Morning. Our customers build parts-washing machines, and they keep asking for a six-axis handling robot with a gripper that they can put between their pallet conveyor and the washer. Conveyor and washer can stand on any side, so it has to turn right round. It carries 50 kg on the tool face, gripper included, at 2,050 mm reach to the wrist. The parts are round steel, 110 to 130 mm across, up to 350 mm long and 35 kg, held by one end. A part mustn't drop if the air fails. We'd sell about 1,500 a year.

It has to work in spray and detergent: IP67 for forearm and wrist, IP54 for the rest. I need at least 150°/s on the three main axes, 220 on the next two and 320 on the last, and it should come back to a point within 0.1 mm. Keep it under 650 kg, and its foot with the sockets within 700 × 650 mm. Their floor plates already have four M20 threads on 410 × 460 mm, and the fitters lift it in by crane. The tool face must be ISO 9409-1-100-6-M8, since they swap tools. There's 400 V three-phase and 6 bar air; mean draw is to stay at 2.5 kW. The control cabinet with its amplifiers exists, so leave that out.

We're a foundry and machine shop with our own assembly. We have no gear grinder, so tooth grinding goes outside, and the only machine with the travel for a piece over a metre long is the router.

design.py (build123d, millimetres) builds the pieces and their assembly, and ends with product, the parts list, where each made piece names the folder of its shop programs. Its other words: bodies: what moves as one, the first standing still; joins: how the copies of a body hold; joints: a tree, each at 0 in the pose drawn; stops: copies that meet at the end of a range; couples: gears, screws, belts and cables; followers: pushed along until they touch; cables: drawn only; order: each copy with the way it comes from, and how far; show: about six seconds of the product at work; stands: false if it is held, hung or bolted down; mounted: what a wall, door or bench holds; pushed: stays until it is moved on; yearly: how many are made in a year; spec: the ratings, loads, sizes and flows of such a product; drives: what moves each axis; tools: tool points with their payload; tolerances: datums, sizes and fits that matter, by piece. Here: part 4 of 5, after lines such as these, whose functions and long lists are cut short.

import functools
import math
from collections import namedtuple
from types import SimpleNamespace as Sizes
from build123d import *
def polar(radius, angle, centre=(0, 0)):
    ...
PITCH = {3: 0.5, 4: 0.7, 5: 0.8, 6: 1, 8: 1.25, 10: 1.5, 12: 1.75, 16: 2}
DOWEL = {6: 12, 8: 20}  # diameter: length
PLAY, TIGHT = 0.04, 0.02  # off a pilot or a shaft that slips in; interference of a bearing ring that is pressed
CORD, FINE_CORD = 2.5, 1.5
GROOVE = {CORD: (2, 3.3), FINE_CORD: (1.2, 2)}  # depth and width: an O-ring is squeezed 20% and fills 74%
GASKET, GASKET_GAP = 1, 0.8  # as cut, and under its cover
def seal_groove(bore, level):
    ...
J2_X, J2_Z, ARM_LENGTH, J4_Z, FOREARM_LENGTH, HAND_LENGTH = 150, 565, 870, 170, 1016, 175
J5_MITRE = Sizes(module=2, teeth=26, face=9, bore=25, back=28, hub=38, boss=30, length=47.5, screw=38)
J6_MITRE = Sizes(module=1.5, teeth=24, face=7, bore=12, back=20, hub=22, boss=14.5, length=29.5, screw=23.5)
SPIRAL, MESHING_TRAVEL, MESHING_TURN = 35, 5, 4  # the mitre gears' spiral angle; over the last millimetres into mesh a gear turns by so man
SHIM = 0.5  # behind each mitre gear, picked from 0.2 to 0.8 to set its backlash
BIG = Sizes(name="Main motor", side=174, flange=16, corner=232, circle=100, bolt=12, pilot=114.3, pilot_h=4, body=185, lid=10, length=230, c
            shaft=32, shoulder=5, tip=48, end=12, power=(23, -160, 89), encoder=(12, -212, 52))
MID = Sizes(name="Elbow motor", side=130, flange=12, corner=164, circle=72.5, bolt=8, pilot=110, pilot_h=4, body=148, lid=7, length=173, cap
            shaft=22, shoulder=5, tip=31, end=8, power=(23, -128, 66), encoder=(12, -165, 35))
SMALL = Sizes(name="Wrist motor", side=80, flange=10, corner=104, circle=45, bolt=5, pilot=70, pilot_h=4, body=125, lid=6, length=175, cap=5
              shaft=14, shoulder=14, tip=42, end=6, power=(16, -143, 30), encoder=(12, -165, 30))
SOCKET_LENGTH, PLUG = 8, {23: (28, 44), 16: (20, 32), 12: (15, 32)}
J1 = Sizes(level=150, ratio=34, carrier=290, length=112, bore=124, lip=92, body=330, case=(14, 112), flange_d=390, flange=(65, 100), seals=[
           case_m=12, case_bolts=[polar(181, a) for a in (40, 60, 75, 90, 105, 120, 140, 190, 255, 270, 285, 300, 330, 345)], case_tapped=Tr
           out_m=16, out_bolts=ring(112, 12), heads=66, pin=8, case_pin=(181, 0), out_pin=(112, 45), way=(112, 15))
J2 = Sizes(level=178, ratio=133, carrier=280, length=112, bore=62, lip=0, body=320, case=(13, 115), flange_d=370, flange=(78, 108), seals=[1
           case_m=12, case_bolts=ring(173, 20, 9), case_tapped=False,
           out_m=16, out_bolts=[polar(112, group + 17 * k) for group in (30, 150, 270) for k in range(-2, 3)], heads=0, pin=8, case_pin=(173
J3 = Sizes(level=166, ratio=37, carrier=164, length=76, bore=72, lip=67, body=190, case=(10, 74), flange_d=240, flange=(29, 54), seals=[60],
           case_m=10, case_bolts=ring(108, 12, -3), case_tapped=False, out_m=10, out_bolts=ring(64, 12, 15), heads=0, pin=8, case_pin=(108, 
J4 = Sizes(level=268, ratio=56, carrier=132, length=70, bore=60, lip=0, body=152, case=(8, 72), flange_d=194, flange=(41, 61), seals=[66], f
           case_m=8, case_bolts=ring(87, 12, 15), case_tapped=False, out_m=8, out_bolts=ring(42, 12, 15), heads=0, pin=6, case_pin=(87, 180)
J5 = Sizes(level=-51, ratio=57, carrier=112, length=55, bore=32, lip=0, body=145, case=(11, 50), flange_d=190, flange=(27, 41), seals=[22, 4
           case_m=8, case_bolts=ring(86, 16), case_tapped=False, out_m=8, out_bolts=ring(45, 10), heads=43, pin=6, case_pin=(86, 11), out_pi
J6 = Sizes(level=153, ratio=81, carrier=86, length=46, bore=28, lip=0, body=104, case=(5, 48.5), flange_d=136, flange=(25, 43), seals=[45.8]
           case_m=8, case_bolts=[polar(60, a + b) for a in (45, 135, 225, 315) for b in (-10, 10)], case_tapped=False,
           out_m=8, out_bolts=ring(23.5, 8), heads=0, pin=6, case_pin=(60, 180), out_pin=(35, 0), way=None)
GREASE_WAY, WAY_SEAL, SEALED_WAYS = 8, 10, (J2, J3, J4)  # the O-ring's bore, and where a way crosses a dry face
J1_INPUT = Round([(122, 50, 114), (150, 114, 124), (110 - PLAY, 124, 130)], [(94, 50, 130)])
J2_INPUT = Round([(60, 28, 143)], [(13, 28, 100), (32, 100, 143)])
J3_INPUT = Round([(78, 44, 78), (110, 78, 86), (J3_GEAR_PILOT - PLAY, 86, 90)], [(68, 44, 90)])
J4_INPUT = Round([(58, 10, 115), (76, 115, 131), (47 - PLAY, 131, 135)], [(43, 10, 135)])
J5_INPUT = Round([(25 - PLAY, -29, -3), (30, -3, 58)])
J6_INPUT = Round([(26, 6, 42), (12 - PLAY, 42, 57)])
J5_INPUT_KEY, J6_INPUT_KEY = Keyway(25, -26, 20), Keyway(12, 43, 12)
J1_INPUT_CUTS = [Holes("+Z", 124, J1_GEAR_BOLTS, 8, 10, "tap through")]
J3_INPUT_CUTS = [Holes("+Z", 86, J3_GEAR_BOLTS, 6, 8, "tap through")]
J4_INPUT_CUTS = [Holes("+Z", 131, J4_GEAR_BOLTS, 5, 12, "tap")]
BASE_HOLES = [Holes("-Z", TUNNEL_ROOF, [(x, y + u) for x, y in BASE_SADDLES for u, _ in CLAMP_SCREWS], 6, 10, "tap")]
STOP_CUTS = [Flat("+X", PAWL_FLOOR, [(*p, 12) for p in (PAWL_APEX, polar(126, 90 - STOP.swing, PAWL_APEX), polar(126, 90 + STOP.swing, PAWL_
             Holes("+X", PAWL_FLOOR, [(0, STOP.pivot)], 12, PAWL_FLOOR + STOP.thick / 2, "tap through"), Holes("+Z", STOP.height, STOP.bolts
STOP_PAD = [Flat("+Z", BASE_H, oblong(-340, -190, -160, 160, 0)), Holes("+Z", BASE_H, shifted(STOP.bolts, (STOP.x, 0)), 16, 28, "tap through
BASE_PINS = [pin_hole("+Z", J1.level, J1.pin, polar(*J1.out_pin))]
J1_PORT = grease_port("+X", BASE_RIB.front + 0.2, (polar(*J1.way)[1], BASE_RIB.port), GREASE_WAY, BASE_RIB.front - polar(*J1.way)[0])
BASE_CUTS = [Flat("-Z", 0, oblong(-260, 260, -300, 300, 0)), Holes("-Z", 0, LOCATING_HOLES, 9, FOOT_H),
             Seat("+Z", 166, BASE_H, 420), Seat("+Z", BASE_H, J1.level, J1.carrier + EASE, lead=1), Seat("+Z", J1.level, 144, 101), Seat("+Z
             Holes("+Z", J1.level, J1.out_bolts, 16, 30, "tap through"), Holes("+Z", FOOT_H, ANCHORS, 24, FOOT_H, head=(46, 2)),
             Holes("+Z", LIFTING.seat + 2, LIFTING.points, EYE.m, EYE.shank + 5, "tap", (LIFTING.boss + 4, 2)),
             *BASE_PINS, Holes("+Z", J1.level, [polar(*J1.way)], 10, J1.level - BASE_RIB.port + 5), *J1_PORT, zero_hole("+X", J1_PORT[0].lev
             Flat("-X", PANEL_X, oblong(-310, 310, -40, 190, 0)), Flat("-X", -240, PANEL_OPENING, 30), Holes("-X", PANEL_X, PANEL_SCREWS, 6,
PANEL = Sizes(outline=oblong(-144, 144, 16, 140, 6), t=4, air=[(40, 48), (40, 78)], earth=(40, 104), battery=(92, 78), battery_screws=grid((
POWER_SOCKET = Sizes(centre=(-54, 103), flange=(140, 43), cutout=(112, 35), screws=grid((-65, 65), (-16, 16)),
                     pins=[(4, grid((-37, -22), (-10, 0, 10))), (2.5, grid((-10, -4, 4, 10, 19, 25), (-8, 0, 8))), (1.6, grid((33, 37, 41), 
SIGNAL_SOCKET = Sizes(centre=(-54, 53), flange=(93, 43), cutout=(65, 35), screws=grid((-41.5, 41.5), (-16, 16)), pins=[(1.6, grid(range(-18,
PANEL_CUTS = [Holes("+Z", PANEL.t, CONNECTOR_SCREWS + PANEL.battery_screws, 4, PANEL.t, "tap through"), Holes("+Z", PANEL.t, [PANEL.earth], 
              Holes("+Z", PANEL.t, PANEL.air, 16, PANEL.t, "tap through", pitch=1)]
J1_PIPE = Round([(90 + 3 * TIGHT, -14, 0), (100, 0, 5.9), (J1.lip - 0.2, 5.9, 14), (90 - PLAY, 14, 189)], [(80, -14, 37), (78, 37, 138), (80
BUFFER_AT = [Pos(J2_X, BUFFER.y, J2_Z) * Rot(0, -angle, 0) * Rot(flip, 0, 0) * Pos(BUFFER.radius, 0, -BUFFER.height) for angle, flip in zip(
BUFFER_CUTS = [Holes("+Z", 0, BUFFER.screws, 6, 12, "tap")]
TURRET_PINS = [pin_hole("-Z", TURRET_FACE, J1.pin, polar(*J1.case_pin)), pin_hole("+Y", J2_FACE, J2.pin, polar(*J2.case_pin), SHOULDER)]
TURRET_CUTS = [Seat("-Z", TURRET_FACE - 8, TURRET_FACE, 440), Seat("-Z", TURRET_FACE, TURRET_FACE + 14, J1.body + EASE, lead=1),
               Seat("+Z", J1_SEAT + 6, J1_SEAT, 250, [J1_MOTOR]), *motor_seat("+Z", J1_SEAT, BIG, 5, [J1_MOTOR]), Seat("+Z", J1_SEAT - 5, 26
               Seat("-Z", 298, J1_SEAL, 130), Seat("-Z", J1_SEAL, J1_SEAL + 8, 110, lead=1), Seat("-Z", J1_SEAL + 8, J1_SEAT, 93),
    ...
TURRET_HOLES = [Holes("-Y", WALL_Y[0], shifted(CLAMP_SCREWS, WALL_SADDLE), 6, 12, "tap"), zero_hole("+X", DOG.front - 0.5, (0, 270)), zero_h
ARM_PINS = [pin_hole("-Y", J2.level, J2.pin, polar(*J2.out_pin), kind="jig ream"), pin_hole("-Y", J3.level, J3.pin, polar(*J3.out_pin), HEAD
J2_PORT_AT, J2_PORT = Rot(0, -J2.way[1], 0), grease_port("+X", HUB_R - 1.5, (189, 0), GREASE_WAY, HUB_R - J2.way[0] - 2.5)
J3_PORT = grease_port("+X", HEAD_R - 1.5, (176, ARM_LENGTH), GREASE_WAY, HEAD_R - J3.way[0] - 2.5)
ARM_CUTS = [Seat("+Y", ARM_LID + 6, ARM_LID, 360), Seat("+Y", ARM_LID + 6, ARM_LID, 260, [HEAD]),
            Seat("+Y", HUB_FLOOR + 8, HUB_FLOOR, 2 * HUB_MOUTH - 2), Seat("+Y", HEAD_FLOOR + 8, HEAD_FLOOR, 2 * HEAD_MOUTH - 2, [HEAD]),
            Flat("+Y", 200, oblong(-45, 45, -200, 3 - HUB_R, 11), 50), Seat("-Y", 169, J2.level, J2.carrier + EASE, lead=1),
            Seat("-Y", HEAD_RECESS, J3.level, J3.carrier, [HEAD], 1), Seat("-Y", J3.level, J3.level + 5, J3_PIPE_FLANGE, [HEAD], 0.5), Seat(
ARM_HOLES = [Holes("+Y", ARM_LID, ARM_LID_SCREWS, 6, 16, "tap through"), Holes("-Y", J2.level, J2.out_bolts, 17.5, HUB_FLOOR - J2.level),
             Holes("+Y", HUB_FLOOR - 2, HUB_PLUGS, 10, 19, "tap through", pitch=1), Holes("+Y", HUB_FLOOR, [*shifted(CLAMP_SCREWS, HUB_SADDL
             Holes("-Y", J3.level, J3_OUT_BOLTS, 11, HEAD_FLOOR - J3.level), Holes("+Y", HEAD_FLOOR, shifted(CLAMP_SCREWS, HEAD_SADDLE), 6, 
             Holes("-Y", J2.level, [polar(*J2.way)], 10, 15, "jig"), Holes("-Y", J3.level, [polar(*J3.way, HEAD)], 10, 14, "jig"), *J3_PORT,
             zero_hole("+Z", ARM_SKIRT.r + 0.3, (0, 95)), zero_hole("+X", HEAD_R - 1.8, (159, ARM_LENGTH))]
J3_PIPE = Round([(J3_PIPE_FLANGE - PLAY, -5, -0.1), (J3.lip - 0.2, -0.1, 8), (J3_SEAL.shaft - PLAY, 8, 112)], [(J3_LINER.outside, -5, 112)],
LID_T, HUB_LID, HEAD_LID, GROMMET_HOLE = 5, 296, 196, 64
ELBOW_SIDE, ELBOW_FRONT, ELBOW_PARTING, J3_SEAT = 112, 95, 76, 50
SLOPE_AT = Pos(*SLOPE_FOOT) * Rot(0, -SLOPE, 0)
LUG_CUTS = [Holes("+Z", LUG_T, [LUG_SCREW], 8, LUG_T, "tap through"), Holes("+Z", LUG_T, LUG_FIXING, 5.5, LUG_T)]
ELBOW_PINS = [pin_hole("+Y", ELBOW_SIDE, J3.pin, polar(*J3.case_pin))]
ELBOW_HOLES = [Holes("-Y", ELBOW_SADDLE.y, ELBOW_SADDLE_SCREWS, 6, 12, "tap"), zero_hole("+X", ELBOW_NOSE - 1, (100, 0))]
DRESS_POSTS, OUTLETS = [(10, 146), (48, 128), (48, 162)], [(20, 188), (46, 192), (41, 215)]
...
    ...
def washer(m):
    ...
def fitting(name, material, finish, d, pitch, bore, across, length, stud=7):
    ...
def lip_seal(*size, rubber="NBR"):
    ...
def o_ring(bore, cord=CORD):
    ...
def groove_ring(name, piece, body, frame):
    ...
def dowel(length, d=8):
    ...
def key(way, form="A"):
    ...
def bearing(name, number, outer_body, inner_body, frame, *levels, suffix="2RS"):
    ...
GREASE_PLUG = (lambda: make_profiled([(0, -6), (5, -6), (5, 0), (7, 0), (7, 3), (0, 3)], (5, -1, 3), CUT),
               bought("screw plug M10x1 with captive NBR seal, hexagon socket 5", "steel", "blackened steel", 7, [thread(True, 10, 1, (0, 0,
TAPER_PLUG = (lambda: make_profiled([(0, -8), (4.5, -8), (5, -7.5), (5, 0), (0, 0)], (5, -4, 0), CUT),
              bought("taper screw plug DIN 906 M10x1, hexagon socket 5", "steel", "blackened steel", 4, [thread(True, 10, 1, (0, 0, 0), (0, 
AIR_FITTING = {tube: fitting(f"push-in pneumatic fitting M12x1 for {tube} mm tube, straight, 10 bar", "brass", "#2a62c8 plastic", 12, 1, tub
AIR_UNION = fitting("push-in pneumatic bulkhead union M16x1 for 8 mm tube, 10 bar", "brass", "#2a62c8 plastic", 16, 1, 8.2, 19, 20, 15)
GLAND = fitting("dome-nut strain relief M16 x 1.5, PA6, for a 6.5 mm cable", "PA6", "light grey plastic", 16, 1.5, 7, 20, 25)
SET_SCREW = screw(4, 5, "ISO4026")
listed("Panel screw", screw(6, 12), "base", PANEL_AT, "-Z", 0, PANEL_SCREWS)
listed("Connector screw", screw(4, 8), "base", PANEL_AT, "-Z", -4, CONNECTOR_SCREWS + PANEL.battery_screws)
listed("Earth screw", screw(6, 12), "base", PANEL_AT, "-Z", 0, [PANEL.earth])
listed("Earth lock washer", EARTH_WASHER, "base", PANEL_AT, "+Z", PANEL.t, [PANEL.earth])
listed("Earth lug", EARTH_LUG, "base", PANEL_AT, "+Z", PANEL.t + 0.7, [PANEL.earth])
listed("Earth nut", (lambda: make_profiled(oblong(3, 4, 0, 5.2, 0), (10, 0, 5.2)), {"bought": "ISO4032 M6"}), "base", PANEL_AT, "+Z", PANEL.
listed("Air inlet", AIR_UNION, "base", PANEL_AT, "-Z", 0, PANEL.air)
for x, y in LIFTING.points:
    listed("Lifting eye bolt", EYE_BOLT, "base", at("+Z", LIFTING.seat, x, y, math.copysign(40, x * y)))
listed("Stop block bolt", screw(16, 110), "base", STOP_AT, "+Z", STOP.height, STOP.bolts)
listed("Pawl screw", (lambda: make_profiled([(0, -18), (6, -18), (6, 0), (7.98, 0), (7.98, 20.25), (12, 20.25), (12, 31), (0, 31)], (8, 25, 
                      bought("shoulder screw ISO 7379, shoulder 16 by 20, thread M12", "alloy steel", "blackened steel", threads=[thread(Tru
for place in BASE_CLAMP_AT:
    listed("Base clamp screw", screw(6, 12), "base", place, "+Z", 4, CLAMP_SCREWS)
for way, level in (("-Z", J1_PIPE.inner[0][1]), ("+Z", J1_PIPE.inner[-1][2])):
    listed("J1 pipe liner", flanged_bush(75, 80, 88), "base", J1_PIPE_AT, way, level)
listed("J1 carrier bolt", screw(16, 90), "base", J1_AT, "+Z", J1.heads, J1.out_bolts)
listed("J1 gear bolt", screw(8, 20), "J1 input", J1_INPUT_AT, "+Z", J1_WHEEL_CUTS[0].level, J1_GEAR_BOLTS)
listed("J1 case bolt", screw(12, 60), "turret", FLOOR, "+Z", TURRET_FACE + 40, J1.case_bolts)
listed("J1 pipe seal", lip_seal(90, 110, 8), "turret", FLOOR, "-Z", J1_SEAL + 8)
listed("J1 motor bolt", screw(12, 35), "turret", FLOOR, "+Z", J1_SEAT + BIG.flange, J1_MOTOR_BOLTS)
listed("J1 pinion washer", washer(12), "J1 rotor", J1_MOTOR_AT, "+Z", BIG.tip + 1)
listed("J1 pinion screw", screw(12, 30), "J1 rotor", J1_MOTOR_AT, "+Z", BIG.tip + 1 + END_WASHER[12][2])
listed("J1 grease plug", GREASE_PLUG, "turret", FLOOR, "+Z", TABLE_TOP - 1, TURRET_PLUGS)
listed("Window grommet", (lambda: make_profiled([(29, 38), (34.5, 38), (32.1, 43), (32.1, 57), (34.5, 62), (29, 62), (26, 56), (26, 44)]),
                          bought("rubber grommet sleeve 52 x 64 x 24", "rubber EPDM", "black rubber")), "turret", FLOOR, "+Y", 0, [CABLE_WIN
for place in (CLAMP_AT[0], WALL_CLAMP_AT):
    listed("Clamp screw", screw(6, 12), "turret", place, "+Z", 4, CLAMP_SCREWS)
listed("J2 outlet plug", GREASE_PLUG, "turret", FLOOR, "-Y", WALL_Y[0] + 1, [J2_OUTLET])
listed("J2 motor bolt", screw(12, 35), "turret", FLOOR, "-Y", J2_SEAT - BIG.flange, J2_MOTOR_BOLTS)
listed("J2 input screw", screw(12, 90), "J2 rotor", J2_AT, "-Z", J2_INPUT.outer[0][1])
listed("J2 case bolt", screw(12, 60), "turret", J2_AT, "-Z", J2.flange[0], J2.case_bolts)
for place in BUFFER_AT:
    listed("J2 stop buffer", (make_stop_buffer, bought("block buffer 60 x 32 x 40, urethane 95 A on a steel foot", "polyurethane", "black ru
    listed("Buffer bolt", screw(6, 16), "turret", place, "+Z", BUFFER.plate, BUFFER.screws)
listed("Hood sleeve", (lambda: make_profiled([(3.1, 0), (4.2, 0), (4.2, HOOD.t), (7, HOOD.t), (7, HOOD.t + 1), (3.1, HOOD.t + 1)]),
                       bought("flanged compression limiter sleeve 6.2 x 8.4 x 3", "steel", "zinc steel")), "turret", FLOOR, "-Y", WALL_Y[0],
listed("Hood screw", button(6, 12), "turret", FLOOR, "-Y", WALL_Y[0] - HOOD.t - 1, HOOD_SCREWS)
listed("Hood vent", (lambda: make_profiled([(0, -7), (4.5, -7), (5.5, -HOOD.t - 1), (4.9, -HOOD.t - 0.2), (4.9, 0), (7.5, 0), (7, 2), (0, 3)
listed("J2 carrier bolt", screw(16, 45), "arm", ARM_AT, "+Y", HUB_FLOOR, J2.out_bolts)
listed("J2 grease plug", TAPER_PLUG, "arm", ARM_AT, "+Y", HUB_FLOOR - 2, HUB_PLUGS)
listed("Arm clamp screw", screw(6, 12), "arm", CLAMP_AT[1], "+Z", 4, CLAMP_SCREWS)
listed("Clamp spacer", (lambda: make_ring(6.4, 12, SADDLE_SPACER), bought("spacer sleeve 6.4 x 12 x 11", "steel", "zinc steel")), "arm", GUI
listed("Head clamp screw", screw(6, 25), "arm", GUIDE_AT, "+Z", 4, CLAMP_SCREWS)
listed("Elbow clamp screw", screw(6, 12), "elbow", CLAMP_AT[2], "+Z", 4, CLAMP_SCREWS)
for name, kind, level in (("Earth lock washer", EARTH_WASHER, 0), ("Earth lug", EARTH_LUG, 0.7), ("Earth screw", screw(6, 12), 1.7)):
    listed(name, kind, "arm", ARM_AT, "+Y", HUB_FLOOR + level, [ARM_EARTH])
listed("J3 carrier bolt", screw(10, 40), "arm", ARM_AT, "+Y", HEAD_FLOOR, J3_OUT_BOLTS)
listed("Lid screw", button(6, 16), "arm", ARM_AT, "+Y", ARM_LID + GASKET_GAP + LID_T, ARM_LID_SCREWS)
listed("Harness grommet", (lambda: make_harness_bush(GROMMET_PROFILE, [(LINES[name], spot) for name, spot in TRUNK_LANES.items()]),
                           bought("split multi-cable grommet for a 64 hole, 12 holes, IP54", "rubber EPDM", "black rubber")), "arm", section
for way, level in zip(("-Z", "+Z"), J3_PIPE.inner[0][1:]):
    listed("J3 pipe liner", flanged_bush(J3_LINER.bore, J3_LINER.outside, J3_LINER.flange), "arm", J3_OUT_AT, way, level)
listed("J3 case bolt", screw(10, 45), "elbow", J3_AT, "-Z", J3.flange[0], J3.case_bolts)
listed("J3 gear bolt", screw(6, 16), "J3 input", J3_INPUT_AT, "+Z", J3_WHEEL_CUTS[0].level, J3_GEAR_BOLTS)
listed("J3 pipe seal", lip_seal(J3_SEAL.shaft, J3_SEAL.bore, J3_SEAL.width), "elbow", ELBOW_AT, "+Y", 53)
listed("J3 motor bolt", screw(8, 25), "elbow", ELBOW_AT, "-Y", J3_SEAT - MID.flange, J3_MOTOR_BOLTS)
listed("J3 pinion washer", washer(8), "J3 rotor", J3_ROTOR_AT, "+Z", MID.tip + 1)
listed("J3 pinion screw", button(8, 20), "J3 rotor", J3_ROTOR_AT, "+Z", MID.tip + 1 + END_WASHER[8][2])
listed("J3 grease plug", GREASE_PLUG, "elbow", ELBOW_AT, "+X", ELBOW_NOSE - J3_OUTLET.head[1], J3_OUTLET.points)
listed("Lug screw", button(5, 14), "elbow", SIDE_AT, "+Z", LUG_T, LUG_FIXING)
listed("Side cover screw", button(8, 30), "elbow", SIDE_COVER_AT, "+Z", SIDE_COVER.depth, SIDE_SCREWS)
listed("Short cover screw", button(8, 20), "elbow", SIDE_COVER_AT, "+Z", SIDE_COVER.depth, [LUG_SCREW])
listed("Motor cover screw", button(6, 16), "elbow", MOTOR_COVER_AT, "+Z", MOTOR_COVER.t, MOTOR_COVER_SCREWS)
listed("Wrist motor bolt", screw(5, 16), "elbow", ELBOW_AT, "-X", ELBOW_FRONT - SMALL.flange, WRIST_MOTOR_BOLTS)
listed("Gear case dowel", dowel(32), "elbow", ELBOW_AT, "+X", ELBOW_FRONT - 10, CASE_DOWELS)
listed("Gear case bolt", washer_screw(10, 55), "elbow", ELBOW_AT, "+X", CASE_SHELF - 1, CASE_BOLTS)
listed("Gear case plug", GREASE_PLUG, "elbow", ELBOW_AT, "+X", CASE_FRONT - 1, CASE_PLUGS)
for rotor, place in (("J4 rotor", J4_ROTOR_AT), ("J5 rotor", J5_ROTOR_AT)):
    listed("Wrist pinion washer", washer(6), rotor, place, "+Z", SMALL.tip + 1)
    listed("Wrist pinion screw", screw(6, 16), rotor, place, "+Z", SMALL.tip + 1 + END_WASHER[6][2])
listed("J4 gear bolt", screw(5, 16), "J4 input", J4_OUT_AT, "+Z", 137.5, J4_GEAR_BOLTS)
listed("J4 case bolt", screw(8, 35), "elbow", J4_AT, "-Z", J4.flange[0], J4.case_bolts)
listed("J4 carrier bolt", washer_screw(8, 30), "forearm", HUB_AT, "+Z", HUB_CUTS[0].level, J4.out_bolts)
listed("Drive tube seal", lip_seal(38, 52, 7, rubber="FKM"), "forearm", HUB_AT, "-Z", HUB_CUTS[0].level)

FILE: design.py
listed("Forearm bolt", washer_screw(8, 30), "forearm", HUB_AT, "+Z", HUB_FACE + 14, FOREARM_BOLTS)
listed("Wrist bolt", washer_screw(8, 30), "forearm", HUB_AT, "-Z", FOREARM_END - 15, WRIST_BOLTS)
listed("J5 gear key", key(J5_TUBE_KEY), "J5 shaft", HUB_AT)
listed("J5 gear set screw", screw(5, 8, "ISO4026"), "J5 shaft", HUB_AT, "-X", -25.5, [(0, J5_WHEEL_SCREW)])
listed("J5 mitre key", key(J5_STUB_KEY), "J5 shaft", STUB_AT)
listed("J6 shaft seal", lip_seal(15, 25, 7, rubber="FKM"), "J5 shaft", HUB_AT, "-Z", SHAFT_SEAL)
listed("J6 shaft key", key(J6_SHAFT_KEY), "J6 rotor", HUB_AT)
listed("Coupling set screw", screw(4, 4, "ISO4026"), "J6 rotor", HUB_AT, "-X", PLAY / 2 - 11, [(0, x + COUPLING_SCREW) for x in COUPLING_X])
listed("J6 mitre key", key(J6_STUB_KEY), "J6 rotor", STUB_AT)
listed("J5 input key", key(J5_INPUT_KEY), "J5 input", J5_INPUT_AT)
listed("J6 input key", key(J6_INPUT_KEY), "J6 input", J6_INPUT_AT)
listed("Stub sleeve screw", screw(4, 12), "forearm", STUB_AT, "-Z", J5_SLEEVE_CUTS[0].level + J5_SLEEVE_CUTS[0].head[1], STUB_SCREWS)
listed("J6 stub circlip", (make_circlip, {**bought("shaft circlip DIN 471 12 x 1", "spring steel", "blackened steel"), "flexible": True}), "J6 rotor", STUB_AT, "+Z", -201)
for turning, place, mitre in (("J5 shaft", STUB_MITRE_AT, J5_MITRE), ("J5 input", J5_MITRE_AT, J5_MITRE), ("J6 rotor", STUB_MITRE_AT, J6_MITRE),
                              ("rear cross shaft", CROSS_AT[0], J6_MITRE), ("front cross shaft", CROSS_AT[1], J6_MITRE), ("J6 input", J6_MITRE_AT, J6_MITRE)):
    listed("Mitre set screw", SET_SCREW, turning, place, "-X", -mitre.bore / 2 - 5, [(0, mitre.screw)])
    shim = functools.partial(make_ring, mitre.bore + 0.05, mitre.boss, SHIM), bought(f"precision shim ring {mitre.bore} x {mitre.boss} x {SHIM}", "spring steel", "bright steel")
    listed("J5 mitre shim" if mitre is J5_MITRE else "J6 mitre shim", shim, turning, place, "+Z", mitre.length)
for turning, place, sleeve in zip(("rear cross shaft", "front cross shaft"), CROSS_AT, SLEEVE_AT):
    bearing("Cross bearing", "6001", "hand", turning, place, 30, 53)
    listed("Cross mitre key", key(CROSS_KEYS[0]), turning, place)
    listed("Cross gear key", key(CROSS_GEAR_KEY, "B"), turning, place)
    listed("Cross gear washer", washer(5), turning, place, "+Z", 72)
    listed("Cross gear screw", button(5, 10), turning, place, "+Z", 73)
    listed("Sleeve screw", button(5, 12), "hand", sleeve, "+Z", 61, EARS)
bearing("Tube bearing", "6807", "J4 input", "J5 shaft", HUB_AT, 126)
bearing("Nose bearing", "6907", "forearm", "J5 shaft", HUB_AT, NOSE_BEARING, suffix="2RS C3")
listed("Nose wave spring", (make_wave_spring, {**bought(f"crest-to-crest wave spring for a 55 bore, free length {NOSE_SPRING.free}, 150 N at {NOSE_SPRING.fitted}", "spring steel", "blackened steel"), "flexible": True}),
       "forearm", HUB_AT, level=TUBE_END)

listed("J5 stub seal", lip_seal(25, 42, 7, rubber="FKM"), "forearm", STUB_AT, level=J5_STUB_SEAL[1])
listed("J6 stub seal", lip_seal(12, 19, 5, rubber="FKM"), "J5 shaft", STUB_AT, level=J6_STUB_SEAL[2] - 5)
listed("Forearm O-ring", o_ring(HUB_PILOT, FINE_CORD), "forearm", HUB_AT, level=HUB_FACE + FINE_CORD / 2)
listed("Wrist O-ring", o_ring(WRIST_PILOT), "forearm", HUB_AT, level=FOREARM_END - CORD / 2)
bearing("J6 shaft bearing", "6802", "J5 shaft", "J6 rotor", HUB_AT, SHAFT_BEARING)
bearing("Steady bearing", "6702", "J5 shaft", "J6 rotor", HUB_AT, STEADY)
listed("Damping ring", (lambda: make_profiled([(10.5, 0), (9.7, 0), (9.7, -1.5), (11.2, -1.5), (11.7, -0.5), (11.7, 4.5), (11.2, 5.5), (9.7, 5.5), (9.7, 4), (10.5, 4)]),
                        bought("rubber damping ring 21 x 23.4 x 7", "rubber NBR", "black rubber")), "J5 shaft", HUB_AT, level=STEADY)
bearing("J5 stub bearing", "6005", "forearm", "J5 shaft", STUB_AT, -160, -60)
bearing("J6 stub bearing", "6801", "J5 shaft", "J6 rotor", STUB_AT, -200, -35)
bearing("Yoke bearing", "6808", "forearm", "hand", SLEEVE_AT[0], 32)
bearing("Idler bearing", "6001", "idler", "hand", IDLER_AT, 64)
listed("Yoke seal", lip_seal(40, 52, 7), "forearm", WRIST_AT, "-Y", 46)
listed("Idler washer", washer(5), "hand", IDLER_AT, "+Z", 72)
listed("Idler screw", button(5, 25), "hand", IDLER_AT, "+Z", 73)
listed("Cheek screw", button(5, 12), "hand", CHEEK_COVER_AT, "+Z", LID_T, CHEEK_SCREWS)
listed("J5 carrier bolt", screw(8, 55), "forearm", J5_OUT_AT, "+Z", J5.heads, J5.out_bolts)
listed("J5 case bolt", washer_screw(8, 40), "hand", CAP_AT, "+Z", 4, J5.case_bolts)
listed("Wrist grease plug", GREASE_PLUG, "hand", CAP_AT, "+Z", CAP_OUTSIDE[-1][1], [CAP_PLUG])
listed("Cheek grease plug", GREASE_PLUG, "hand", CHEEK_COVER_AT, "+Z", LID_T, CHEEK_PLUGS)
listed("J6 case bolt", screw(8, 35), "hand", J6_AT, "-Z", J6.flange[0], J6.case_bolts)
listed("J6 carrier bolt", screw(8, 20), "flange", FLANGE_AT, "+Z", 160.5, J6.out_bolts)
for joint, size, body, place in (("J1", J1, "turret", J1_AT), ("J2", J2, "turret", J2_AT), ("J3", J3, "elbow", J3_AT), ("J4", J4, "elbow", J4_AT), ("J5", J5, "hand", J5_AT), ("J6", J6, "hand", J6_AT)):
    for level in size.seals:
        listed(f"{joint} O-ring", o_ring(seal_groove(size.body, level)[0]), body, place, "+Z", level)
for joint, size, body, place in (("J1", J1, "base", J1_AT), ("J2", J2, "arm", J2_OUT_AT), ("J4", J4, "forearm", J4_OUT_AT), ("J5", J5, "forearm", J5_OUT_AT), ("J6", J6, "flange", J6_OUT_AT)):
    for name, (bore, cord) in zip(("carrier", "outer carrier"), size.face_seals):
        listed(f"{joint} {name} O-ring", o_ring(bore, cord), body, place, "+Z", GROOVE[cord][0] - cord / 2)
for size, place, body in MOTORS.values():
    listed(f"{size.name} O-ring", o_ring(size.pilot, FINE_CORD), body, place, "+Z", FINE_CORD / 2)
for size, body, place in zip(SEALED_WAYS, ("arm", "arm", "forearm"), (J2_OUT_AT, J3_OUT_AT, J4_OUT_AT)):
    listed("Grease way O-ring", o_ring(WAY_SEAL, FINE_CORD), body, place, "+Z", GROOVE[FINE_CORD][0] - FINE_CORD / 2, [polar(*size.way)])
for port, body, frame in ((J1_PORT[0], "base", FLOOR), (J2_PORT[0], "arm", ARM_AT * J2_PORT_AT), (J3_PORT[0], "arm", ARM_AT), (J4_PORT[0], "forearm", HUB_AT), (J5_PORT, "forearm", WRIST_AT)):
    listed("Port plug", TAPER_PLUG, body, frame, port.way, port.level, port.points)
for way, s in (("+Z", 1), ("-Z", -1)):
    listed("J6 grease plug", GREASE_PLUG, "hand", HAND_AT, way, J6_PORT_FLOOR * s, [J6_PORT])
DOWELLED = {"Base": (BASE_PINS, "base", FLOOR), "Turret": (TURRET_PINS, "turret", FLOOR), "Lower arm": (ARM_PINS, "arm", ARM_AT), "Elbow housing": (ELBOW_PINS, "elbow", ELBOW_AT),
            "Gear case": (CASE_PINS, "elbow", ELBOW_AT), "Forearm hub": (HUB_PINS, "forearm", HUB_AT), "Wrist housing": (WRIST_PINS, "forearm", WRIST_AT),
            "Wrist yoke": (YOKE_PINS, "hand", HAND_AT), "Tool flange": (FLANGE_PINS, "flange", FLANGE_AT)}
DOWELS_IN = {piece: [] for piece in DOWELLED}
for piece, (pins, body, frame) in DOWELLED.items():
    for hole in pins:
        name = "Large dowel" if hole.d == max(DOWEL) else "Small dowel"
        listed(name, dowel(DOWEL[hole.d], hole.d), body, frame * at(hole.way, hole.level, *hole.points[0]), level=-DOWEL[hole.d] / 2)
        DOWELS_IN[piece].append(f"{name}-{len(STANDARD[name].places)}")
groove_ring("J1 pipe O-ring", J1_PIPE, "base", J1_PIPE_AT)
groove_ring("J3 pipe O-ring", J3_PIPE, "arm", J3_OUT_AT)
groove_ring("Stub sleeve O-ring", J5_SLEEVE, "forearm", STUB_AT)
for place in SLEEVE_AT:
    groove_ring("Cross sleeve O-ring", CROSS_SLEEVE, "hand", place)
listed("Tool dowel", dowel(20), "flange", FLANGE_AT, "+Z", HAND_LENGTH - 9, [TOOL_PIN])
listed("Adapter bolt", screw(8, 25), "flange", FLANGE_AT, "+Z", GRIPPER.back - 8, TOOL_BOLTS)
listed("Gripper dowel", dowel(20), "flange", FLANGE_AT, "+Z", GRIPPER.back - 9, [GRIPPER.dowel])
listed("Gripper bolt", screw(8, 30), "flange", FLANGE_AT, "+Z", GRIPPER.bolt_seat, GRIPPER.bolts)
listed("Bracket screw", button(6, 12), "flange", BRACKET_AT, "+Z", END_BRACKET.t, GRIPPER.screws)
listed("Gripper cover screw", screw(4, 8), "flange", TOOL_AT, "-Y", COVER_FACE + 4, COVER_SCREWS)
for name, title, port in zip(("Gripper air fitting", "Gripper check valve"), ("push-in pneumatic swivel tee M12x1 for 6 mm tube, with 4 mm branch, 10 bar",
                                                                          "pilot-operated pneumatic check valve M12x1 for 6 mm tube, with swivelling 4 mm pilot port, 10 bar"), GRIPPER.ports):
    listed(name, (make_branch_fitting, bought(title, "brass", "#2a62c8 plastic", threads=[thread(True, 12, 1, (0, 0, 0), (0, 0, -7))])), "flange", BRACKET_AT, "+Z", 0, [port])
listed("Conduit end fitting", fitting("conduit fitting M25 x 1.5, straight, swivelling", "PA6", "#7d8a90 plastic", 25, 1.5, 19, 34, 36, 13), "flange", BRACKET_AT, "-X", END_BRACKET.x[1] - END_BRACKET.t, [(0, END_BRACKET.offset)])
listed("Breakout nut", (lambda: make_profiled([(12.5, 0), (21, 0), (21, 14), (17, 16), (17, 22), (12, 26), (9, 26), (9, 12), (12.5, 12)]),
                        bought("breakout gland nut M25 x 1.5, nickel-plated brass", "brass", "chrome", 110, [thread(False, 25, 1.5, (0, 0, 0), (0, 0, 12))])), "flange", BRACKET_AT, "+X", END_BRACKET.x[1], [(0, END_BRACKET.offset)])
GRIP_PAD = (lambda: make_profiled([(0, -7), (4, -7), (4, 0), (6.4, 0), (6.4, 4), (5.3, 3.3), (4.2, 4), (3.1, 3.3), (2, 4), (0.9, 3.3), (0, 3.3)], (13, 0, 3)),
            bought("serrated gripper pad 13 by 4 with M8 stud, hardened", "tool steel", "blackened steel", threads=[thread(True, 8, PITCH[8], (0, 0, 0), (0, 0, -7))]))
for jaw, place in zip(("upper jaw", "lower jaw"), FINGER_AT):
    listed("Finger screw", screw(6, 25), jaw, place, "+X", FINGER.foot, FINGER.screws)
    for flank in PAD_AT:
        listed("Grip pad", GRIP_PAD, jaw, place * flank, "-Z", 0, FINGER.pads)
listed("Holder screw", button(5, 10), "forearm", FORE_AT, "+Z", HOLDER_PAD + 4, HOLDER_SCREWS)
listed("Holder screw", button(5, 10), "forearm", FORE_AT, "+Z", SWIVEL_PAD + 4, SWIVEL_SCREWS)
listed("Outlet gland", GLAND, "elbow", SIDE_AT, "+Z", 0, OUTLETS[:1])
listed("Air outlet", AIR_UNION, "elbow", SIDE_AT, "+Z", 0, OUTLETS[1:])
listed("Dress spacer", (lambda: make_ring(8.4, 16, -DRESS_PLATE.y - ELBOW_SIDE), bought("spacer sleeve 8.4 x 16 x 25", "steel", "zinc steel")), "elbow", SIDE_AT, "+Z", 0, DRESS_POSTS)
listed("Dress bolt", screw(8, 40), "elbow", DRESS_AT, "+Z", DRESS_PLATE.t, DRESS_POSTS)
listed("Box sealing washer", (lambda: make_ring(4.1, 7.2, 1), bought("bonded sealing washer M4, steel with NBR lip", "steel", "zinc steel")), "elbow", BOX_AT, "+Z", BOX.wall, BOX.screws)
listed("Box screw", screw(4, 10), "elbow", BOX_AT, "+Z", BOX.wall + 1, BOX.screws)
listed("Board screw", screw(3, 6), "elbow", BOX_AT, "+Z", BOARD.level + BOARD.t, BOARD.screws)
listed("Box lid screw", screw(4, 16), "elbow", BOX_AT, "+Z", BOX.depth + BOX.lid - 5, BOX.lid_screws)
listed("Box gland", GLAND, "elbow", BOX_AT, "-X", -BOX.width / 2, BOX.glands)
listed("Box blanking plug", fitting("blanking plug M12 x 1.5, nylon", "PA6", "light grey plastic", 12, 1.5, 0, 15, 11), "elbow", BOX_AT, "-X", -BOX.width / 2, BOX.blanks)
listed("Sensor gland", fitting("strain relief M12 x 1.5 with bend guard, brass, for a 5 mm cable", "brass", "brass", 12, 1.5, 5.5, 14, 44), "elbow", BOX_AT, "+X", BOX.width / 2, BOX.outlets)
listed("Spare gland", fitting("strain relief M12 x 1.5 with bend guard and blanking pin, brass", "brass", "brass", 12, 1.5, 0, 14, 44), "elbow", BOX_AT, "+X", BOX.width / 2, [BOX.spare])
listed("Holding valve screw", screw(4, 30), "elbow", HOLDING_AT, "+Z", HOLDING_VALVE.depth - 4, HOLDING_VALVE.screws)
for port in HOLDING_PORTS:
    listed("Holding valve fitting", AIR_FITTING[6], "elbow", HOLDING_AT, port.way, port.level, port.points)
for plane in sections(LOOP):
    listed("Cable tie", (make_cable_tie, bought("cable tie 4.8 wide", "PA6", "white plastic")), "elbow", plane.location * Rot(0, 0, 180))
listed("Valve screw", screw(5, 12), "elbow", VALVES_AT, "+Z", 6, VALVES.screws)
listed("Valve air fitting", AIR_FITTING[8], "elbow", VALVES_AT, "+Z", 30, VALVES.ports[:2])
listed("Valve outlet fitting", AIR_FITTING[6], "elbow", VALVES_AT, "+Z", 30, VALVES.ports[2:])
for size, place, body in MOTORS.values():
    power = ("Power plug", "630 V, 20 A") if size is SMALL else ("Large power plug", "630 V, 40 A")
    for name, rating, (d, level, radius) in ((*power, size.power), ("Encoder plug", "30 V, 2 A", size.encoder)):
        entry = bought(f"keyed circular cable plug M{d}, {rating}", "zinc", "dark grey plastic", 3 * d, [thread(False, d, 1, (0, 0, 0), (0, 0, SOCKET_LENGTH + 1))])
        listed(name, (functools.partial(make_plug, d), entry), body, place, "+X", radius, [(0, level)])


def fitted(name):
    shape = STANDARD[name].shape()
    return [place * shape for place in STANDARD[name].places]


if __name__ == "__main__":
    big_motor, small_motor = ([make(size) for make in (make_motor_body, make_motor_rotor, make_encoder_cap)] for size in (BIG, SMALL))
    wrist_pinion, cross_mitre = make_wrist_pinion(), make_mating_mitre_gear(J6_MITRE)
    assembly = Compound(children=[
        FLOOR * make_base(),  # Base-1
        PANEL_AT * make_connector_plate(),  # Connector plate-1
        PANEL_AT * Pos(0, 0, PANEL.t) * make_panel_gasket(),  # Panel gasket-1
        PANEL_AT * at("-Z", 0, *POWER_SOCKET.centre) * make_heavy_connector(POWER_SOCKET),  # Power connector-1
        PANEL_AT * at("-Z", 0, *SIGNAL_SOCKET.centre) * make_heavy_connector(SIGNAL_SOCKET),  # Signal connector-1
        STOP_AT * make_stop_block(),  # Stop block-1
        PAWL_AT * make_stop_pawl(),  # Stop pawl-1
        PANEL_AT * at("-Z", 0, *PANEL.battery) * make_battery_box(),  # Encoder battery box-1
        J1_PIPE_AT * make_j1_cable_pipe(),  # J1 cable pipe-1
        J1_AT * make_reducer_carrier(J1, J1_INPUT),  # J1 reducer carrier-1
        J1_AT * make_reducer_case(J1),  # J1 reducer case-1

        J1_INPUT_AT * make_reducer_input(J1_INPUT, J1_INPUT_CUTS),  # J1 reducer input-1
        J1_INPUT_AT * make_j1_centre_gear(),  # J1 centre gear-1
        FLOOR * make_turret(),  # Turret-1
        *[place * big_motor[0] for place in (J1_MOTOR_AT, J2_MOTOR_AT)],  # Main motor
        *[place * big_motor[1] for place in (J1_MOTOR_AT, J2_MOTOR_AT)],  # Main motor rotor
        *[place * big_motor[2] for place in (J1_MOTOR_AT, J2_MOTOR_AT)],  # Main motor encoder
        J1_MOTOR_AT * make_j1_pinion(),  # J1 pinion-1
        *[place * make_harness_clamp(TRUNK_D) for place in CLAMP_AT],  # Harness clamp
        *[place * make_harness_clamp(BRANCH_D) for place in (WALL_CLAMP_AT, BASE_CLAMP_AT[1])],  # Motor cable clamp
        GUIDE_AT * make_harness_guide(),  # Harness guide-1
        FLOOR * make_turret_hood(),  # Turret hood-1
        J2_AT * make_reducer_case(J2),  # J2 reducer case-1
        J2_OUT_AT * make_reducer_carrier(J2, J2_INPUT),  # J2 reducer carrier-1
        J2_INPUT_AT * make_reducer_input(J2_INPUT, keyway=J2_INPUT.inner[1]),  # J2 reducer input-1
        ARM_AT * make_lower_arm(),  # Lower arm-1
        HUB_LID_AT * Pos(0, 0, -GASKET_GAP) * make_shoulder_gasket(),  # Shoulder gasket-1
        HUB_LID_AT * make_shoulder_lid(),  # Shoulder cover-1
        HEAD_LID_AT * Pos(0, 0, -GASKET_GAP) * make_head_gasket(),  # Arm head gasket-1
        HEAD_LID_AT * make_head_lid(),  # Arm head cover-1
        J3_OUT_AT * make_j3_cable_pipe(),  # J3 cable pipe-1
        J3_OUT_AT * make_reducer_carrier(J3, J3_INPUT),  # J3 reducer carrier-1
        J3_AT * make_reducer_case(J3),  # J3 reducer case-1
        J3_INPUT_AT * make_reducer_input(J3_INPUT, J3_INPUT_CUTS),  # J3 reducer input-1
        J3_INPUT_AT * make_j3_centre_gear(),  # J3 centre gear-1
        ELBOW_AT * make_elbow_housing(),  # Elbow housing-1
        J3_MOTOR_AT * make_motor_body(MID),  # Elbow motor-1
        J3_ROTOR_AT * make_motor_rotor(MID),  # Elbow motor rotor-1
        J3_MOTOR_AT * make_encoder_cap(MID),  # Elbow motor encoder-1
        J3_ROTOR_AT * make_j3_pinion(),  # J3 pinion-1
        SIDE_AT * make_cover_lug(),  # Cover lug-1
        SIDE_AT * make_side_gasket(),  # Side gasket-1
        SIDE_COVER_AT * make_side_cover(),  # Side cover-1
        TOP_AT * make_top_gasket(),  # Top gasket-1
        MOTOR_COVER_AT * make_motor_cover(),  # Motor cover-1
        ELBOW_AT * at("+X", ELBOW_FRONT) * make_motor_plate(),  # Motor plate-1
        *[place * small_motor[0] for place in (J4_MOTOR_AT, J5_MOTOR_AT, J6_MOTOR_AT)],  # Wrist motor
        *[place * small_motor[1] for place in (J4_ROTOR_AT, J5_ROTOR_AT, J6_ROTOR_AT)],  # Wrist motor rotor
        *[place * small_motor[2] for place in (J4_MOTOR_AT, J5_MOTOR_AT, J6_MOTOR_AT)],  # Wrist motor encoder
        J4_ROTOR_AT * at("-Z", SMALL.tip + 1) * wrist_pinion,  # Wrist pinion-1
        J5_ROTOR_AT * at("+Z", SMALL.shoulder) * wrist_pinion,  # Wrist pinion-2
        HUB_AT * make_j6_drive_shaft(),  # J6 drive shaft-1
        *[HUB_AT * Pos(0, 0, x) * make_j6_coupling() for x in COUPLING_X],  # J6 coupling
        HUB_AT * make_j5_drive_tube(),  # J5 drive tube-1
        HUB_AT * make_j5_gear(),  # J5 gear-1
        ELBOW_AT * make_gear_case(),  # Gear case-1
        J4_OUT_AT * make_j4_gear(),  # J4 gear-1
        J4_AT * make_reducer_case(J4),  # J4 reducer case-1
        J4_OUT_AT * make_reducer_carrier(J4, J4_INPUT),  # J4 reducer carrier-1
        J4_OUT_AT * make_reducer_input(J4_INPUT, J4_INPUT_CUTS),  # J4 reducer input-1
        HUB_AT * make_forearm_hub(),  # Forearm hub-1
        FORE_AT * make_forearm(),  # Forearm-1
        WRIST_AT * make_wrist_housing(),  # Wrist housing-1
        STUB_AT * make_stub_sleeve(),  # Stub sleeve-1
        STUB_AT * make_j5_stub_shaft(),  # J5 stub shaft-1
        STUB_AT * make_j6_stub_shaft(),  # J6 stub shaft-1
        STUB_MITRE_AT * make_mitre_gear(J5_MITRE),  # J5 mitre gear-1
        J5_MITRE_AT * make_mating_mitre_gear(J5_MITRE),  # J5 input mitre gear-1
        *[place * make_mitre_gear(J6_MITRE) for place in (STUB_MITRE_AT, J6_MITRE_AT)],  # J6 mitre gear
        *[place * cross_mitre for place in CROSS_AT],  # Cross mitre gear
        HAND_AT * make_wrist_yoke(),  # Wrist yoke-1
        J5_OUT_AT * make_reducer_carrier(J5, J5_INPUT),  # J5 reducer carrier-1
        J5_AT * make_reducer_case(J5),  # J5 reducer case-1
        J5_INPUT_AT * make_reducer_input(J5_INPUT, key=J5_INPUT_KEY),  # J5 reducer input-1
        CAP_AT * make_wrist_cap(),  # Wrist cap-1
        *[place * make_cross_sleeve() for place in SLEEVE_AT],  # Cross sleeve
        *[place * make_cross_shaft() for place in CROSS_AT],  # Cross shaft
        *[place * make_cross_gear() for place in CROSS_AT],  # Cross gear
        IDLER_AT * make_idler_pin(),  # Idler pin-1
        IDLER_AT * make_idler_gear(),  # Idler gear-1
        CHEEK_AT * make_cheek_gasket(),  # Cheek gasket-1
        CHEEK_COVER_AT * make_cheek_cover(),  # Cheek cover-1
        J6_AT * make_reducer_case(J6),  # J6 reducer case-1
        J6_OUT_AT * make_reducer_carrier(J6, J6_INPUT),  # J6 reducer carrier-1
        J6_INPUT_AT * make_reducer_input(J6_INPUT, key=J6_INPUT_KEY),  # J6 reducer input-1
        FLANGE_AT * make_tool_flange(),  # Tool flange-1
        FLANGE_AT * make_gripper_adapter(),  # Gripper adapter-1
        TOOL_AT * make_gripper_body(),  # Gripper body-1
        *[place * make_gripper_jaw() for place in JAW_AT],  # Gripper jaw
        *[place * make_finger() for place in FINGER_AT],  # Finger
        BRACKET_AT * make_conduit_bracket(),  # Conduit bracket-1
        *[FORE_AT * Pos(x, 0, HOLDER_PAD) * make_conduit_holder() for x in HOLDER_X],  # Conduit holder
        FORE_AT * Pos(SWIVEL_X, 0, SWIVEL_PAD) * make_conduit_socket(),  # Conduit socket-1
        DRESS_AT * make_dress_plate(),  # Dress plate-1
        BOX_AT * make_junction_box(),  # Junction box-1
        BOX_AT * Pos(0, 0, BOARD.level) * make_terminal_board(),  # Terminal board-1
        BOX_AT * Pos(0, 0, BOX.depth) * make_box_lid(),  # Junction box lid-1
        VALVES_AT * make_valve_block(),  # Valve block-1
        HOLDING_AT * make_holding_valve(),  # Holding valve-1
        COIL_AT * make_holding_coil(),  # Holding valve coil-1
        LAMP_AT * make_lamp_plug(),  # Holding valve plug-1
        *fitted("Panel screw"),  # Panel screw
        *fitted("Connector screw"),  # Connector screw
        *fitted("Earth screw"),  # Earth screw
        *fitted("Earth lock washer"),  # Earth lock washer
        *fitted("Earth lug"),  # Earth lug
        *fitted("Earth nut"),  # Earth nut
        *fitted("Air inlet"),  # Air inlet
        *fitted("Stop block bolt"),  # Stop block bolt
        *fitted("Pawl screw"),  # Pawl screw
        *fitted("Lifting eye bolt"),  # Lifting eye bolt
        *fitted("Base clamp screw"),  # Base clamp screw
        *fitted("J1 pipe liner"),  # J1 pipe liner
        *fitted("J1 carrier bolt"),  # J1 carrier bolt
        *fitted("J1 gear bolt"),  # J1 gear bolt
        *fitted("J1 case bolt"),  # J1 case bolt
        *fitted("J1 pipe seal"),  # J1 pipe seal
        *fitted("J1 motor bolt"),  # J1 motor bolt
        *fitted("J1 pinion washer"),  # J1 pinion washer
        *fitted("J1 pinion screw"),  # J1 pinion screw
        *fitted("J1 grease plug"),  # J1 grease plug
        *fitted("Window grommet"),  # Window grommet
        *fitted("Clamp screw"),  # Clamp screw
        *fitted("J2 outlet plug"),  # J2 outlet plug
        *fitted("J2 motor bolt"),  # J2 motor bolt
        *fitted("J2 input screw"),  # J2 input screw
        *fitted("J2 case bolt"),  # J2 case bolt
        *fitted("J2 stop buffer"),  # J2 stop buffer
        *fitted("Buffer bolt"),  # Buffer bolt
        *fitted("Hood sleeve"),  # Hood sleeve
        *fitted("Hood screw"),  # Hood screw
        *fitted("Hood vent"),  # Hood vent
        *fitted("J2 carrier bolt"),  # J2 carrier bolt
        *fitted("J2 grease plug"),  # J2 grease plug
        *fitted("Arm clamp screw"),  # Arm clamp screw
        *fitted("Clamp spacer"),  # Clamp spacer
        *fitted("Head clamp screw"),  # Head clamp screw
        *fitted("Elbow clamp screw"),  # Elbow clamp screw
        *fitted("J3 carrier bolt"),  # J3 carrier bolt
        *fitted("Lid screw"),  # Lid screw
        *fitted("Harness grommet"),  # Harness grommet
        *fitted("J3 pipe liner"),  # J3 pipe liner
        *fitted("J3 case bolt"),  # J3 case bolt
        *fitted("J3 gear bolt"),  # J3 gear bolt
        *fitted("J3 pipe seal"),  # J3 pipe seal
        *fitted("J3 motor bolt"),  # J3 motor bolt
        *fitted("J3 pinion washer"),  # J3 pinion washer
        *fitted("J3 pinion screw"),  # J3 pinion screw
        *fitted("J3 grease plug"),  # J3 grease plug
        *fitted("Lug screw"),  # Lug screw
        *fitted("Side cover screw"),  # Side cover screw
        *fitted("Short cover screw"),  # Short cover screw
        *fitted("Motor cover screw"),  # Motor cover screw
        *fitted("Wrist motor bolt"),  # Wrist motor bolt
        *fitted("Gear case dowel"),  # Gear case dowel
        *fitted("Gear case bolt"),  # Gear case bolt
        *fitted("Gear case plug"),  # Gear case plug
        *fitted("Wrist pinion washer"),  # Wrist pinion washer
        *fitted("Wrist pinion screw"),  # Wrist pinion screw
        *fitted("J4 gear bolt"),  # J4 gear bolt
        *fitted("J4 case bolt"),  # J4 case bolt
        *fitted("J4 carrier bolt"),  # J4 carrier bolt
        *fitted("Drive tube seal"),  # Drive tube seal
        *fitted("Forearm bolt"),  # Forearm bolt
        *fitted("Wrist bolt"),  # Wrist bolt
        *fitted("J5 gear key"),  # J5 gear key
        *fitted("J5 gear set screw"),  # J5 gear set screw
        *fitted("J5 mitre key"),  # J5 mitre key
        *fitted("J6 shaft seal"),  # J6 shaft seal
        *fitted("J6 shaft key"),  # J6 shaft key
        *fitted("Coupling set screw"),  # Coupling set screw
        *fitted("J6 mitre key"),  # J6 mitre key
        *fitted("J5 input key"),  # J5 input key
        *fitted("J6 input key"),  # J6 input key
        *fitted("J6 stub circlip"),  # J6 stub circlip
        *fitted("Mitre set screw"),  # Mitre set screw
        *fitted("J5 mitre shim"),  # J5 mitre shim
        *fitted("J6 mitre shim"),  # J6 mitre shim
        *fitted("Stub sleeve screw"),  # Stub sleeve screw
        *fitted("Cross bearing outer ring"),  # Cross bearing outer ring
        *fitted("Cross bearing inner ring"),  # Cross bearing inner ring
        *fitted("Cross mitre key"),  # Cross mitre key
        *fitted("Cross gear key"),  # Cross gear key
        *fitted("Cross gear washer"),  # Cross gear washer
        *fitted("Cross gear screw"),  # Cross gear screw
        *fitted("Sleeve screw"),  # Sleeve screw
        *fitted("Tube bearing outer ring"),  # Tube bearing outer ring
        *fitted("Tube bearing inner ring"),  # Tube bearing inner ring
        *fitted("Nose bearing outer ring"),  # Nose bearing outer ring
        *fitted("Nose bearing inner ring"),  # Nose bearing inner ring
        *fitted("Nose wave spring"),  # Nose wave spring
        *fitted("J5 stub seal"),  # J5 stub seal
        *fitted("J6 stub seal"),  # J6 stub seal
        *fitted("Forearm O-ring"),  # Forearm O-ring
        *fitted("Wrist O-ring"),  # Wrist O-ring
        *fitted("J6 shaft bearing outer ring"),  # J6 shaft bearing outer ring
        *fitted("J6 shaft bearing inner ring"),  # J6 shaft bearing inner ring
        *fitted("Steady bearing outer ring"),  # Steady bearing outer ring
        *fitted("Steady bearing inner ring"),  # Steady bearing inner ring
        *fitted("Damping ring"),  # Damping ring
        *fitted("J5 stub bearing outer ring"),  # J5 stub bearing outer ring
        *fitted("J5 stub bearing inner ring"),  # J5 stub bearing inner ring
        *fitted("J6 stub bearing outer ring"),  # J6 stub bearing outer ring
        *fitted("J6 stub bearing inner ring"),  # J6 stub bearing inner ring
        *fitted("Yoke bearing outer ring"),  # Yoke bearing outer ring
        *fitted("Yoke bearing inner ring"),  # Yoke bearing inner ring
        *fitted("Idler bearing outer ring"),  # Idler bearing outer ring
        *fitted("Idler bearing inner ring"),  # Idler bearing inner ring
        *fitted("Yoke seal"),  # Yoke seal
        *fitted("Idler washer"),  # Idler washer
        *fitted("Idler screw"),  # Idler screw
        *fitted("Cheek screw"),  # Cheek screw
        *fitted("J5 carrier bolt"),  # J5 carrier bolt
        *fitted("J5 case bolt"),  # J5 case bolt
        *fitted("Wrist grease plug"),  # Wrist grease plug
        *fitted("Cheek grease plug"),  # Cheek grease plug
        *fitted("J6 case bolt"),  # J6 case bolt
        *fitted("J6 carrier bolt"),  # J6 carrier bolt
        *fitted("J1 O-ring"),  # J1 O-ring
        *fitted("J2 O-ring"),  # J2 O-ring
        *fitted("J3 O-ring"),  # J3 O-ring
        *fitted("J4 O-ring"),  # J4 O-ring
        *fitted("J5 O-ring"),  # J5 O-ring
        *fitted("J6 O-ring"),  # J6 O-ring
        *fitted("J1 carrier O-ring"),  # J1 carrier O-ring
        *fitted("J1 outer carrier O-ring"),  # J1 outer carrier O-ring
        *fitted("J2 carrier O-ring"),  # J2 carrier O-ring
        *fitted("J4 carrier O-ring"),  # J4 carrier O-ring
        *fitted("J5 carrier O-ring"),  # J5 carrier O-ring
        *fitted("J6 carrier O-ring"),  # J6 carrier O-ring
        *fitted("Main motor O-ring"),  # Main motor O-ring
        *fitted("Elbow motor O-ring"),  # Elbow motor O-ring
        *fitted("Wrist motor O-ring"),  # Wrist motor O-ring
        *fitted("J1 pipe O-ring"),  # J1 pipe O-ring
        *fitted("J3 pipe O-ring"),  # J3 pipe O-ring
        *fitted("Stub sleeve O-ring"),  # Stub sleeve O-ring
        *fitted("Cross sleeve O-ring"),  # Cross sleeve O-ring
        *fitted("Grease way O-ring"),  # Grease way O-ring
        *fitted("Port plug"),  # Port plug
        *fitted("J6 grease plug"),  # J6 grease plug
        *fitted("Large dowel"),  # Large dowel
        *fitted("Small dowel"),  # Small dowel
        *fitted("Tool dowel"),  # Tool dowel
        *fitted("Adapter bolt"),  # Adapter bolt
        *fitted("Gripper dowel"),  # Gripper dowel
        *fitted("Gripper bolt"),  # Gripper bolt
        *fitted("Bracket screw"),  # Bracket screw
        *fitted("Gripper air fitting"),  # Gripper air fitting
        *fitted("Gripper check valve"),  # Gripper check valve
        *fitted("Gripper cover screw"),  # Gripper cover screw
        *fitted("Conduit end fitting"),  # Conduit end fitting
        *fitted("Breakout nut"),  # Breakout nut
        *fitted("Finger screw"),  # Finger screw
        *fitted("Grip pad"),  # Grip pad
        *fitted("Holder screw"),  # Holder screw
        *fitted("Outlet gland"),  # Outlet gland
        *fitted("Air outlet"),  # Air outlet
        *fitted("Dress spacer"),  # Dress spacer
        *fitted("Dress bolt"),  # Dress bolt
        *fitted("Box sealing washer"),  # Box sealing washer
        *fitted("Box screw"),  # Box screw
        *fitted("Board screw"),  # Board screw
        *fitted("Box lid screw"),  # Box lid screw
        *fitted("Box gland"),  # Box gland
        *fitted("Box blanking plug"),  # Box blanking plug
        *fitted("Sensor gland"),  # Sensor gland
        *fitted("Spare gland"),  # Spare gland
        *fitted("Holding valve screw"),  # Holding valve screw
        *fitted("Holding valve fitting"),  # Holding valve fitting
        *fitted("Cable tie"),  # Cable tie
        *fitted("Valve screw"),  # Valve screw
        *fitted("Valve air fitting"),  # Valve air fitting
        *fitted("Valve outlet fitting"),  # Valve outlet fitting
        *fitted("Large power plug"),  # Large power plug
        *fitted("Encoder plug"),  # Encoder plug
        *fitted("Power plug"),  # Power plug
    ])

# ================================================================ pieces
# Elbow housing, gear case, forearm and yoke go out for heat treatment to T6 before they are machined.
# Screws in or on aluminium are tightened to what it bears, whatever their class: M8 to 20 N m (16 kN), M10 to 45 N m (28 kN). In the joints that carry the payload
# they have 1.8 d of thread or more, which strips at twice that, and hardened washers that press with 180 MPa at most.
YELLOW, IRON, ALUMINIUM, BAR, GEAR_STEEL = "#f5b800 paint", "ductile iron", "aluminium A356", "aluminium 6061-T6", "case-hardening steel 16MnCr5"
SHEET, STEEL_SHEET, SHAFT_STEEL = "aluminium 5052-H32", "mild steel S235", "alloy steel 42CrMo4"
MADE = {
    "Base": ("cast iron", "#26272a paint", BASE_CUTS + STOP_PAD + BASE_HOLES), "Connector plate": (STEEL_SHEET, "zinc steel", PANEL_CUTS), "J1 cable pipe": ("steel C45", "bright steel", []),
    "Stop block": (STEEL_SHEET, "#26272a paint", STOP_CUTS), "Stop pawl": (STEEL_SHEET, "zinc steel", []),
    "Turret": (IRON, YELLOW, TURRET_CUTS + TURRET_HOLES), "Turret hood": ("ABS", "#f5b800 plastic", []), "Lower arm": (IRON, YELLOW, ARM_CUTS + ARM_HOLES),
    "Shoulder cover": (SHEET, YELLOW, []), "Arm head cover": (SHEET, YELLOW, []), "J3 cable pipe": ("steel C45", "bright steel", []),
    "Elbow housing": (ALUMINIUM, YELLOW, ELBOW_CUTS + ELBOW_HOLES), "Cover lug": (STEEL_SHEET, "zinc steel", LUG_CUTS), "Side cover": (ALUMINIUM, YELLOW, []), "Motor cover": (ALUMINIUM, YELLOW, []),
    "Motor plate": (BAR, YELLOW, PLATE_CUTS), "Gear case": (ALUMINIUM, YELLOW, CASE_CUTS), "Forearm hub": (BAR, YELLOW, HUB_CUTS), "Forearm": (ALUMINIUM, YELLOW, FOREARM_CUTS),
    "Wrist housing": (IRON, YELLOW, WRIST_CUTS), "Wrist yoke": (ALUMINIUM, YELLOW, YOKE_CUTS), "Wrist cap": (BAR, "black paint", CAP_CUTS), "Cheek cover": (SHEET, YELLOW, []),
    **{name: (GEAR_STEEL, "bright steel", []) for name in ("J1 pinion", "J1 centre gear", "J3 pinion", "J3 centre gear", "Wrist pinion", "J4 gear", "Cross gear", "Idler gear")},
    "J5 gear": (GEAR_STEEL, "bright steel", J5_WHEEL_CUTS), "Cross shaft": (SHAFT_STEEL, "bright steel", CROSS_SHAFT_CUTS),
    **{name: (SHAFT_STEEL, "bright steel", []) for name in ("J5 drive tube", "J5 stub shaft", "J6 stub shaft", "J6 drive shaft")}, "J6 coupling": (SHAFT_STEEL, "bright steel", COUPLING_CUTS),
    **{name: ("steel C45", "bright steel", []) for name in ("Stub sleeve", "Cross sleeve", "Idler pin")},
    **{name: ("rubber NBR", "black rubber", []) for name in ("Side gasket", "Top gasket", "Cheek gasket", "Panel gasket", "Shoulder gasket", "Arm head gasket")},
    "Tool flange": ("steel C45", "blackened steel", FLANGE_CUTS), "Gripper adapter": (BAR, "aluminium", ADAPTER_CUTS), "Finger": (BAR, "#5a5853 anodised aluminium", []),
    "Conduit bracket": (STEEL_SHEET, "#5a5853 paint", []), "Dress plate": (STEEL_SHEET, "#5f5b55 paint", DRESS_CUTS), "Terminal board": ("FR4", "green", []),
}
PIECES = {name: {"folder": name.lower().replace(" ", "_"), "material": material, "finish": finish, **({"threads": tapped(*cuts)} if cuts else {})} for name, (material, finish, cuts) in MADE.items()}

for name, frames, cuts in (("Elbow housing", [SLOPE_AT], SLOPE_CUTS), ("Turret", BUFFER_AT, BUFFER_CUTS), ("Lower arm", [J2_PORT_AT], J2_PORT), ("Finger", PAD_AT, PAD_CUTS)):
    PIECES[name].setdefault("threads", []).extend({**t, **{end: where(frame, *t[end]) for end in ("from", "to")}} for frame in frames for t in tapped(*cuts))
# A motor's torque is that at stall, its speed the highest.
for size, rating, grams in ((BIG, "4.5 kW, 26 N m, 4000 rpm, 400 V, with 35 N m spring brake", (16000, 5500, 900)),
                            (MID, "3 kW, 12 N m, 4000 rpm, 400 V, with 16 N m spring brake", (8200, 2500, 400)),
                            (SMALL, "1 kW, 3.2 N m, 5000 rpm, 400 V, with 4 N m spring brake", (2600, 850, 250))):
    title = f"AC servo motor, flange {size.side}, {rating}, thermal protector and absolute encoder"
    studs = [[thread(True, d, 1, (r, 0, z), (r + SOCKET_LENGTH, 0, z)) for d, z, r in sockets(size, on_cap)] for on_cap in (False, True)]
    PIECES[size.name] = bought(title, "steel", "black paint", grams[0], studs[0])
    PIECES[f"{size.name} rotor"] = bought(title, "steel", "bright steel", grams[1], tapped(rotor_thread(size)))
    PIECES[f"{size.name} encoder"] = bought(title, "PBT-GF30", "#d2281e plastic", grams[2], studs[1])
for joint, size, rating, grams, cuts in (("J1", J1, "hollow, size 260, 2548 N m, main bearings 12740 N m", (24000, 37000, 3400), J1_INPUT_CUTS),
                                         ("J2", J2, "size 450, 4410 N m, main bearings 8820 N m", (20500, 44000, 2000), []),
                                         ("J3", J3, "hollow, size 140, 1372 N m, main bearings 2940 N m", (6700, 10200, 700), J3_INPUT_CUTS),
                                         ("J4", J4, "hollow, size 42, 412 N m, main bearings 1660 N m", (3800, 6000, 1250), J4_INPUT_CUTS),
                                         ("J5", J5, "size 40, 412 N m, main bearings 1666 N m", (3100, 3600, 380), []),
                                         ("J6", J6, "size 20, 167 N m, main bearings 882 N m", (1600, 1900, 160), [])):
    title = f"cycloidal reducer, {size.ratio} to 1, {rating}, sealed"
    PIECES[f"{joint} reducer case"] = bought(title, "alloy steel", YELLOW if size is J4 else "black paint", grams[0], tapped(case_holes(size)))
    PIECES[f"{joint} reducer carrier"] = bought(title, "alloy steel", "blackened steel", grams[1], tapped(carrier_holes(size)))
    PIECES[f"{joint} reducer input"] = bought(title, "alloy steel", "ground steel", grams[2], tapped(*cuts))
for name, size, hand in (("J5 mitre gear", J5_MITRE, "left"), ("J5 input mitre gear", J5_MITRE, "right"), ("J6 mitre gear", J6_MITRE, "left"), ("Cross mitre gear", J6_MITRE, "right")):
    PIECES[name] = bought(f"spiral mitre gear, {SPIRAL} degrees {hand} hand, module {size.module}, {size.teeth} teeth, bore {size.bore} with keyway, case-hardened, flanks ground",
                          GEAR_STEEL, "ground steel", threads=tapped(mitre_screw(size)))
GRIPPER_NAME = "pneumatic parallel gripper with double-acting air cylinder, bore 80, 6 bar, 2000 N closing spring, 2 x 20 mm stroke, with two jaw sensors, guides for 130 mm fingers at full force"
BOX_NAME, HOLDING_NAME = "junction box 120 x 76 x 74, die-cast, IP66", "pneumatic check valve, released by solenoid, 24 V DC 1 W, with indicator plug"
